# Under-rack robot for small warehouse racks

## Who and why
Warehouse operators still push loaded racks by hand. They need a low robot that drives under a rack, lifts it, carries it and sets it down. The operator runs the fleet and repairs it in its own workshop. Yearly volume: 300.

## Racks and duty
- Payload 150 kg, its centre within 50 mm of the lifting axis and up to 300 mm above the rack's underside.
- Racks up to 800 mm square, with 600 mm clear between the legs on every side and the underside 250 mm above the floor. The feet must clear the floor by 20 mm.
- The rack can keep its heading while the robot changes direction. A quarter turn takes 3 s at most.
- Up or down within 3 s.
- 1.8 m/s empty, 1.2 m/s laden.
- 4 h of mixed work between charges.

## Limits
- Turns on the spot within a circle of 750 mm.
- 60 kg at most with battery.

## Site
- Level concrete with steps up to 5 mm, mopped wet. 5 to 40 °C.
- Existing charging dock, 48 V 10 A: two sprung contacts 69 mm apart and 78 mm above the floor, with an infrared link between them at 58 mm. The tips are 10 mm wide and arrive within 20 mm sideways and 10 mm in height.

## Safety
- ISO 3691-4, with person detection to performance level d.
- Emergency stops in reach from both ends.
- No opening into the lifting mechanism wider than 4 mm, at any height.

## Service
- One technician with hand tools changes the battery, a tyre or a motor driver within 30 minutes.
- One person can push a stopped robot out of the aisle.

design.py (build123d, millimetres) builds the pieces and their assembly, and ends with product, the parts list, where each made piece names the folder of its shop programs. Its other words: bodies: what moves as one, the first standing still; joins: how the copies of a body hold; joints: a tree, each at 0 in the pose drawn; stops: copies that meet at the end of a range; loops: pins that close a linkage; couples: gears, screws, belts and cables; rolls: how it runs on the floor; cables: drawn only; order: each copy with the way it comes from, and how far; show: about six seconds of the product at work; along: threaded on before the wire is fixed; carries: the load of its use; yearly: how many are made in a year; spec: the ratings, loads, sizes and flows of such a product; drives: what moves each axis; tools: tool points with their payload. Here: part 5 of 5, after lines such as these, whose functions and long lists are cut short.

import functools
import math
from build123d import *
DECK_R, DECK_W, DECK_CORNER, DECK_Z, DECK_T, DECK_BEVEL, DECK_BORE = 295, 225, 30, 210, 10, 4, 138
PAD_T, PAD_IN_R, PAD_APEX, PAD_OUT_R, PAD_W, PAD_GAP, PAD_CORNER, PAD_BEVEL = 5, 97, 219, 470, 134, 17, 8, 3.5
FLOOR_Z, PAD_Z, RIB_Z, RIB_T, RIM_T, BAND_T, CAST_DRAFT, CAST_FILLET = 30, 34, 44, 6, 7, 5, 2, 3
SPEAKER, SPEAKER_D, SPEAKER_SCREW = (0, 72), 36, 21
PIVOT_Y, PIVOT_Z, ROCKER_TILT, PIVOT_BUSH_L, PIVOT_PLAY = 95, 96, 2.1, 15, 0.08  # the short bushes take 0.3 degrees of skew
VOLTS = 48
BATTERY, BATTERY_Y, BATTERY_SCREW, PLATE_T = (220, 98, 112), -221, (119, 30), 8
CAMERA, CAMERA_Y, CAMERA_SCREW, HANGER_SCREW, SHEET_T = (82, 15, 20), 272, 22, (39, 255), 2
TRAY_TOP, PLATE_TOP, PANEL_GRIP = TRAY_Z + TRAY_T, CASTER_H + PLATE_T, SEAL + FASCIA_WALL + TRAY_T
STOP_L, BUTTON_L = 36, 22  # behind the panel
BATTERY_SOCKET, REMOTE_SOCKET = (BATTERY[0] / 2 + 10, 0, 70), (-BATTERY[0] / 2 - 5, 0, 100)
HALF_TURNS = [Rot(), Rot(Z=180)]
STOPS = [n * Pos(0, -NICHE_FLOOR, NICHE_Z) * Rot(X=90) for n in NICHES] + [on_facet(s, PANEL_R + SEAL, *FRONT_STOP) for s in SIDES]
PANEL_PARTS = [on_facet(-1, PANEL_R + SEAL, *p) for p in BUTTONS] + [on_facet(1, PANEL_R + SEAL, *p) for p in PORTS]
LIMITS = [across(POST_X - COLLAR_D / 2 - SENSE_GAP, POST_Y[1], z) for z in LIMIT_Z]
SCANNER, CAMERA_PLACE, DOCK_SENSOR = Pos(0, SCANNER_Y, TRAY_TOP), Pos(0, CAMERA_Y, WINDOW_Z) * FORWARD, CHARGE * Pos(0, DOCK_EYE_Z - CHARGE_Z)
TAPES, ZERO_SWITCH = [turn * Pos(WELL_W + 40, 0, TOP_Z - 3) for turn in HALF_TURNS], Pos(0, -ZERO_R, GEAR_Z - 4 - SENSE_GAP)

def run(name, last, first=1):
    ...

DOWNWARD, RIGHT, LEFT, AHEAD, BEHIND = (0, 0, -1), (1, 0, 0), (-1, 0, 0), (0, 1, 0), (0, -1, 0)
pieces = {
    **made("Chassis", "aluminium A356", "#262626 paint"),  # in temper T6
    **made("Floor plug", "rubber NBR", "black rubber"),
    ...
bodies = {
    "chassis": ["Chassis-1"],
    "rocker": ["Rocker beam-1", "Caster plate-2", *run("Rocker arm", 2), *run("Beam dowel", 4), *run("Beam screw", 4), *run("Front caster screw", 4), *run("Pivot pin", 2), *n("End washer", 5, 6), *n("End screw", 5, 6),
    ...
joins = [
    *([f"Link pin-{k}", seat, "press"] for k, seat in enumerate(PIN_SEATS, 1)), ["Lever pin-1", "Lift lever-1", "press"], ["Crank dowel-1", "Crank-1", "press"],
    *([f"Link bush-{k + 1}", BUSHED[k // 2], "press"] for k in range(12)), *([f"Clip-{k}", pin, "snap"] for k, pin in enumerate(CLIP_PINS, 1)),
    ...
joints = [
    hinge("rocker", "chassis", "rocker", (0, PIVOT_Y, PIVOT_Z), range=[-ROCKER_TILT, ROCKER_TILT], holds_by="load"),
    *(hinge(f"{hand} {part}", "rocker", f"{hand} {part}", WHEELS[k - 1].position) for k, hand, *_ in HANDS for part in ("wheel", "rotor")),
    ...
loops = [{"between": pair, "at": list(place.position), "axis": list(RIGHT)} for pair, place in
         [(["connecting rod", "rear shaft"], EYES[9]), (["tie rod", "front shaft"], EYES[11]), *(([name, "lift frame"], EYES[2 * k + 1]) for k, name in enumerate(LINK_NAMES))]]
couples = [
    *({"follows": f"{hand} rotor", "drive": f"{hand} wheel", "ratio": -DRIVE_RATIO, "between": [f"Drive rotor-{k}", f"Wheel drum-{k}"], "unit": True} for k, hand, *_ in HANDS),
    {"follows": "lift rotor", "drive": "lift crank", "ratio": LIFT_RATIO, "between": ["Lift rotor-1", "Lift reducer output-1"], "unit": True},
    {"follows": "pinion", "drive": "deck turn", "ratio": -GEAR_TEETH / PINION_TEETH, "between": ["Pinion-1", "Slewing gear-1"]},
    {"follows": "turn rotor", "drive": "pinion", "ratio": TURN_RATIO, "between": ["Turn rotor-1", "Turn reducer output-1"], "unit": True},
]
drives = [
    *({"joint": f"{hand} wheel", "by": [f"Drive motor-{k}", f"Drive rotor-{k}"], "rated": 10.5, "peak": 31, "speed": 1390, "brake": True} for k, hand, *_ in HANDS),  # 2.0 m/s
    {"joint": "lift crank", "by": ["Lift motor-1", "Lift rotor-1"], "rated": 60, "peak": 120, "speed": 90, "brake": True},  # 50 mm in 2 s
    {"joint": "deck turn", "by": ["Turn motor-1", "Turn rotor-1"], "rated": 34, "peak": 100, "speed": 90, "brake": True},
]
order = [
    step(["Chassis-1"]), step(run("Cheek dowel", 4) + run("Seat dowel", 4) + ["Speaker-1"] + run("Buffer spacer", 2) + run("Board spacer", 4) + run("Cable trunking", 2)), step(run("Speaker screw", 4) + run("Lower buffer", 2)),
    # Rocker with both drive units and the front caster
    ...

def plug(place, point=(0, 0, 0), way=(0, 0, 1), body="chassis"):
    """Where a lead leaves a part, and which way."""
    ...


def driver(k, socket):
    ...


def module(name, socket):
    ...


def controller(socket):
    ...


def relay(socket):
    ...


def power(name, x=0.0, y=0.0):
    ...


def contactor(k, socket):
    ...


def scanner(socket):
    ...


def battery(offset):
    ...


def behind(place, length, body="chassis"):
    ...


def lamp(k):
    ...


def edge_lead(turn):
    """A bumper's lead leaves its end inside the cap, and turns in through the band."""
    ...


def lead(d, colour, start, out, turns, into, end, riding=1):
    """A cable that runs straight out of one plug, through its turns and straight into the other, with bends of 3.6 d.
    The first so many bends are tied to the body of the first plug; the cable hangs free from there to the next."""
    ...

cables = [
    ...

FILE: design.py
    lead(4, "red", contactor(2, 1), 14, [(-93, -217, 189), (115, -217, 190), (115, -179, 104)], 11, power("pads", 2.5)),  # charge plus from its contactor
    lead(5.7, "red", behind(PANEL_PARTS[4], BUTTON_L), 17, [(154, 137, 77), (154, 46, 37), (154, -79, 37), (184, -107, 35), (185, -107, 81)], 21, power("socket")),  # hand charger's socket
    lead(5, "red", power("converter"), 5, [(167, -133, 119), (139, -46, 118), (147, -29, 169), (154, 27, 171)], 24, module("converter", 4)),  # converter supply
    lead(4, "yellow", contactor(1, 2), 13, [(92, -195, 189), (-124, -195, 190), (-127, -142, 144), (-127, 164, 144)], 43, relay(12)),  # coil and mirror contact of the drives' contactor
    lead(4, "grey", contactor(2, 2), 18, [(-152, -88, 166)], 16, module("io", 5)),  # coil and mirror contact of the charge contactor
    lead(3, "grey", power("precharge"), 8, [(180, -143, 92), (192, -145, 138), (120, -187, 187), (-116, -187, 187), (-145, -145, 175)], 11, module("io", 3)),  # coil of the precharge relay
    lead(2, "yellow", edge_lead(HALF_TURNS[0]), 10, [(193, 139, 34), (165, 139, 74), (101, 221, 118), (-47, 223, 110)], 12, relay(6)),  # front bumper
    lead(2, "yellow", edge_lead(HALF_TURNS[1]), 8, [(-148, -106, 37), (-143, 125, 48)], 53, relay(2)),  # rear bumper
    lead(3, "yellow", behind(STOPS[0], STOP_L), 27, [(133, -162, 36), (121, 3, 35.5), (-120, 6, 34)], 72, relay(8)),  # rear right stop
    lead(3, "yellow", behind(STOPS[1], STOP_L), 25, [(-133, -153, 36), (-123, -7, 32)], 70, relay(9)),  # rear left stop
    lead(3, "yellow", behind(STOPS[2], STOP_L), 9, [(81, 217, 114), (-54, 222, 114)], 12, relay(4)),  # front right stop
    lead(3, "yellow", behind(STOPS[3], STOP_L), 8, [], 2, relay(0)),  # front left stop
    lead(3, "yellow", behind(PANEL_PARTS[1], BUTTON_L), 35, [], 2, relay(1)),  # reset button
    lead(3, "yellow", behind(PANEL_PARTS[2], BUTTON_L), 5, [], 8, relay(5)),  # brake release
    lead(3, "yellow", behind(LIMITS[0], 30), 3, [(-39, 113, 45)], 14, relay(3)),  # lower limit switch
    lead(3, "yellow", behind(LIMITS[1], 30), 30, [(-63, 184, 117)], 3, relay(7)),  # upper limit switch
    lead(4, "yellow", scanner(2), 13, [(-53, 213, 140), (-62, 211, 174)], 15, relay(16)),  # scanner's safety outputs
    lead(4, "yellow", relay(18), 18, [(-57, 211, 174), (-50, 212, 150)], 15, scanner(3)),  # field select, from the relay to the scanner's four inputs
    lead(4, "yellow", relay(13), 64, [(-140, 135, 175)], 15, module("io", 8)),  # stop request, reset and lift position to the IO module; precharge done and rack request back
    lead(3, "grey", behind(PANEL_PARTS[0], BUTTON_L), 7, [(-70, 246, 120), (-70, 246, 137), (-131, 161, 145), (-131, -120, 144)], 16, plug(Pos(0, BATTERY_Y, PLATE_TOP), REMOTE_SOCKET, LEFT)),  # power button
    lead(3, "black", behind(PANEL_PARTS[3], BUTTON_L), 8, [(62, 246, 129)], 7, controller(0)),  # service port
    lead(3, "black", plug(CAMERA_PLACE, (-CAMERA[0] / 2, 0, CAMERA[1] / 2), LEFT), 8, [(70, 243, 133)], 8, controller(1)),  # camera
    lead(4, "blue", scanner(0), 8, [(-57, 227, 130)], 24, module("switch", 11)),  # scanner data
    lead(3, "red", scanner(1), 12, [(78, 238, 113), (144, 130, 120), (145, 108, 173)], 11, module("converter", 1)),  # scanner supply
    lead(4, "blue", controller(2), 4, [(119, 224, 132), (-54, 224, 132), (-107, 199, 164)], 22, module("switch", 13)),  # Ethernet
    lead(3, "red", module("converter", 9), 13, [(191, 117, 168), (218, 179, 144)], 8, controller(7)),  # controller supply
    lead(3, "red", module("converter", 8), 32, [(122, 195, 194), (84, 209, 153), (63, 223, 137), (-16, 222, 137), (-37, 214, 151), (-58, 212, 177)], 11, relay(15)),  # safety relay supply
    lead(3, "red", module("converter", 13), 16, [(208, 166, 151), (68, 223, 144), (-92, 220, 145), (-153, 101, 183)], 6, module("io", 4)),  # IO module supply
    lead(3, "red", relay(11), 34, [], 17, module("switch", 6)),  # supply on to the network switch
    lead(4, "yellow", relay(17), 20, [(-127, 168, 182)], 18, driver(4, "stop in")),  # stop request, torque off, brake release and speed of the left driver
    lead(3, "yellow", driver(4, "stop out"), 11, [], 12, driver(3, "stop in")),  # stop request and torque off on to the lift driver
    lead(4, "yellow", relay(10), 7, [(-75, 181, 161), (-88, 200, 198), (-58, 207, 194), (-9, 214, 161), (42, 209, 193), (132, 150, 195)], 15, driver(2, "stop in")),  # stop request, torque off, brake release and speed of the right driver
    lead(3, "yellow", driver(2, "stop out"), 11, [(174, -43, 180)], 12, driver(1, "stop in")),  # stop request and torque off on to the turn driver
    lead(3, "violet", controller(3), 9, [(99, 226, 142), (-88, 213, 136), (-127, 165, 156)], 14, module("io", 6)),  # CAN to the IO module
    lead(3, "violet", module("io", 0), 19, [], 13, driver(4, "CAN in")),  # CAN on to the left driver
    lead(3, "violet", driver(4, "CAN out"), 15, [], 15, driver(3, "CAN in")),  # CAN on to the lift driver
    lead(3, "violet", controller(6), 10, [(204, 181, 137), (205, 145, 154)], 14, driver(2, "CAN in")),  # CAN to the right driver
    lead(3, "violet", driver(2, "CAN out"), 11, [(146, -54, 178)], 11, driver(1, "CAN in")),  # CAN on to the turn driver
    lead(3, "violet", driver(1, "CAN out"), 17, [(136, -171, 162)], 9, battery(12)),  # CAN on to the battery
    lead(4, "grey", lamp(1), 28, [(73, 220, 120), (-60, 241, 118), (-69, 241, 134), (-121, 170, 157)], 20, module("io", 11)),  # front right lamp
    lead(4, "grey", lamp(2), 6, [(-181, -133, 145)], 17, module("io", 1)),  # rear left lamp
    lead(4, "grey", lamp(3), 26, [(-148, 132, 113), (-158, 107, 178)], 16, module("io", 7)),  # front left lamp
    lead(4, "grey", lamp(4), 7, [(198, -152, 121), (181, -152, 156), (107, -203, 188), (-108, -203, 188), (-138, -150, 171), (-155, -65, 171), (-164, 50, 177)], 14, module("io", 2)),  # rear right lamp
    lead(2, "grey", plug(TAPES[0], (18, 0, -1.5), DOWNWARD), 8, [(111, -181, 187), (-117, -181, 187), (-135, -148, 168), (-136, 67, 167)], 8, module("io", 13)),  # right LED tape
    lead(2, "grey", plug(TAPES[1], (18, 0, -1.5), DOWNWARD), 6, [(-154, 60, 177)], 10, module("io", 12)),  # left LED tape
    lead(4, "grey", plug(Pos(*SPEAKER, PAD_Z), (-15, 0, 14), LEFT), 103, [(-139, 125, 119), (-140, 120, 164), (-140, 104, 181)], 13, module("io", 9)),  # speaker
    lead(3, "grey", behind(DOCK_SENSOR, 0), 8, [(-162, -218, 64), (-187, -164, 108), (-185, -136, 147), (-181, 78, 175)], 10, module("io", 10)),  # docking sensor
]

product = {
    "name": "Warehouse lifting mobile robot",
    "yearly": 300,
    "pieces": pieces, "bodies": bodies, "joins": joins, "joints": joints, "loops": loops, "couples": couples, "drives": drives, "order": order, "cables": cables,
    "stops": [{"joint": "rocker", "at": -ROCKER_TILT, "between": ["Rocker beam-1", "Lower buffer-1"]}, {"joint": "rocker", "at": ROCKER_TILT, "between": ["Rocker beam-1", "Upper buffer-1"]}],
    "rolls": {"along": [0, 1, 0], "wheels": [["right wheel", "Tread-1"], ["left wheel", "Tread-2"], ["rear caster wheel", "Caster wheel-1"], ["front caster wheel", "Caster wheel-2"]]},
    "tools": [{"on": "Deck-1", "at": [0, 0, DECK_Z + DECK_T + PAD_T], "payload_kg": 150}],
    "carries": [{"on": run("Deck pad", 4), "newtons": 1500}],
    "show": [{"light": True, "seconds": 0.3}, {"move": {"roll": 250}, "seconds": 1.2}, {"move": {"lift crank": 180}, "seconds": 1.3}, {"move": {"deck turn": 180}, "seconds": 1.7},
             {"move": {"roll": 500}, "seconds": 1}, {"move": {"lift crank": 0}, "seconds": 1.2}],
    "spec": {"size": [510, 640, 225], "grams": 50000, "volts": VOLTS, "watts": 1100},
}
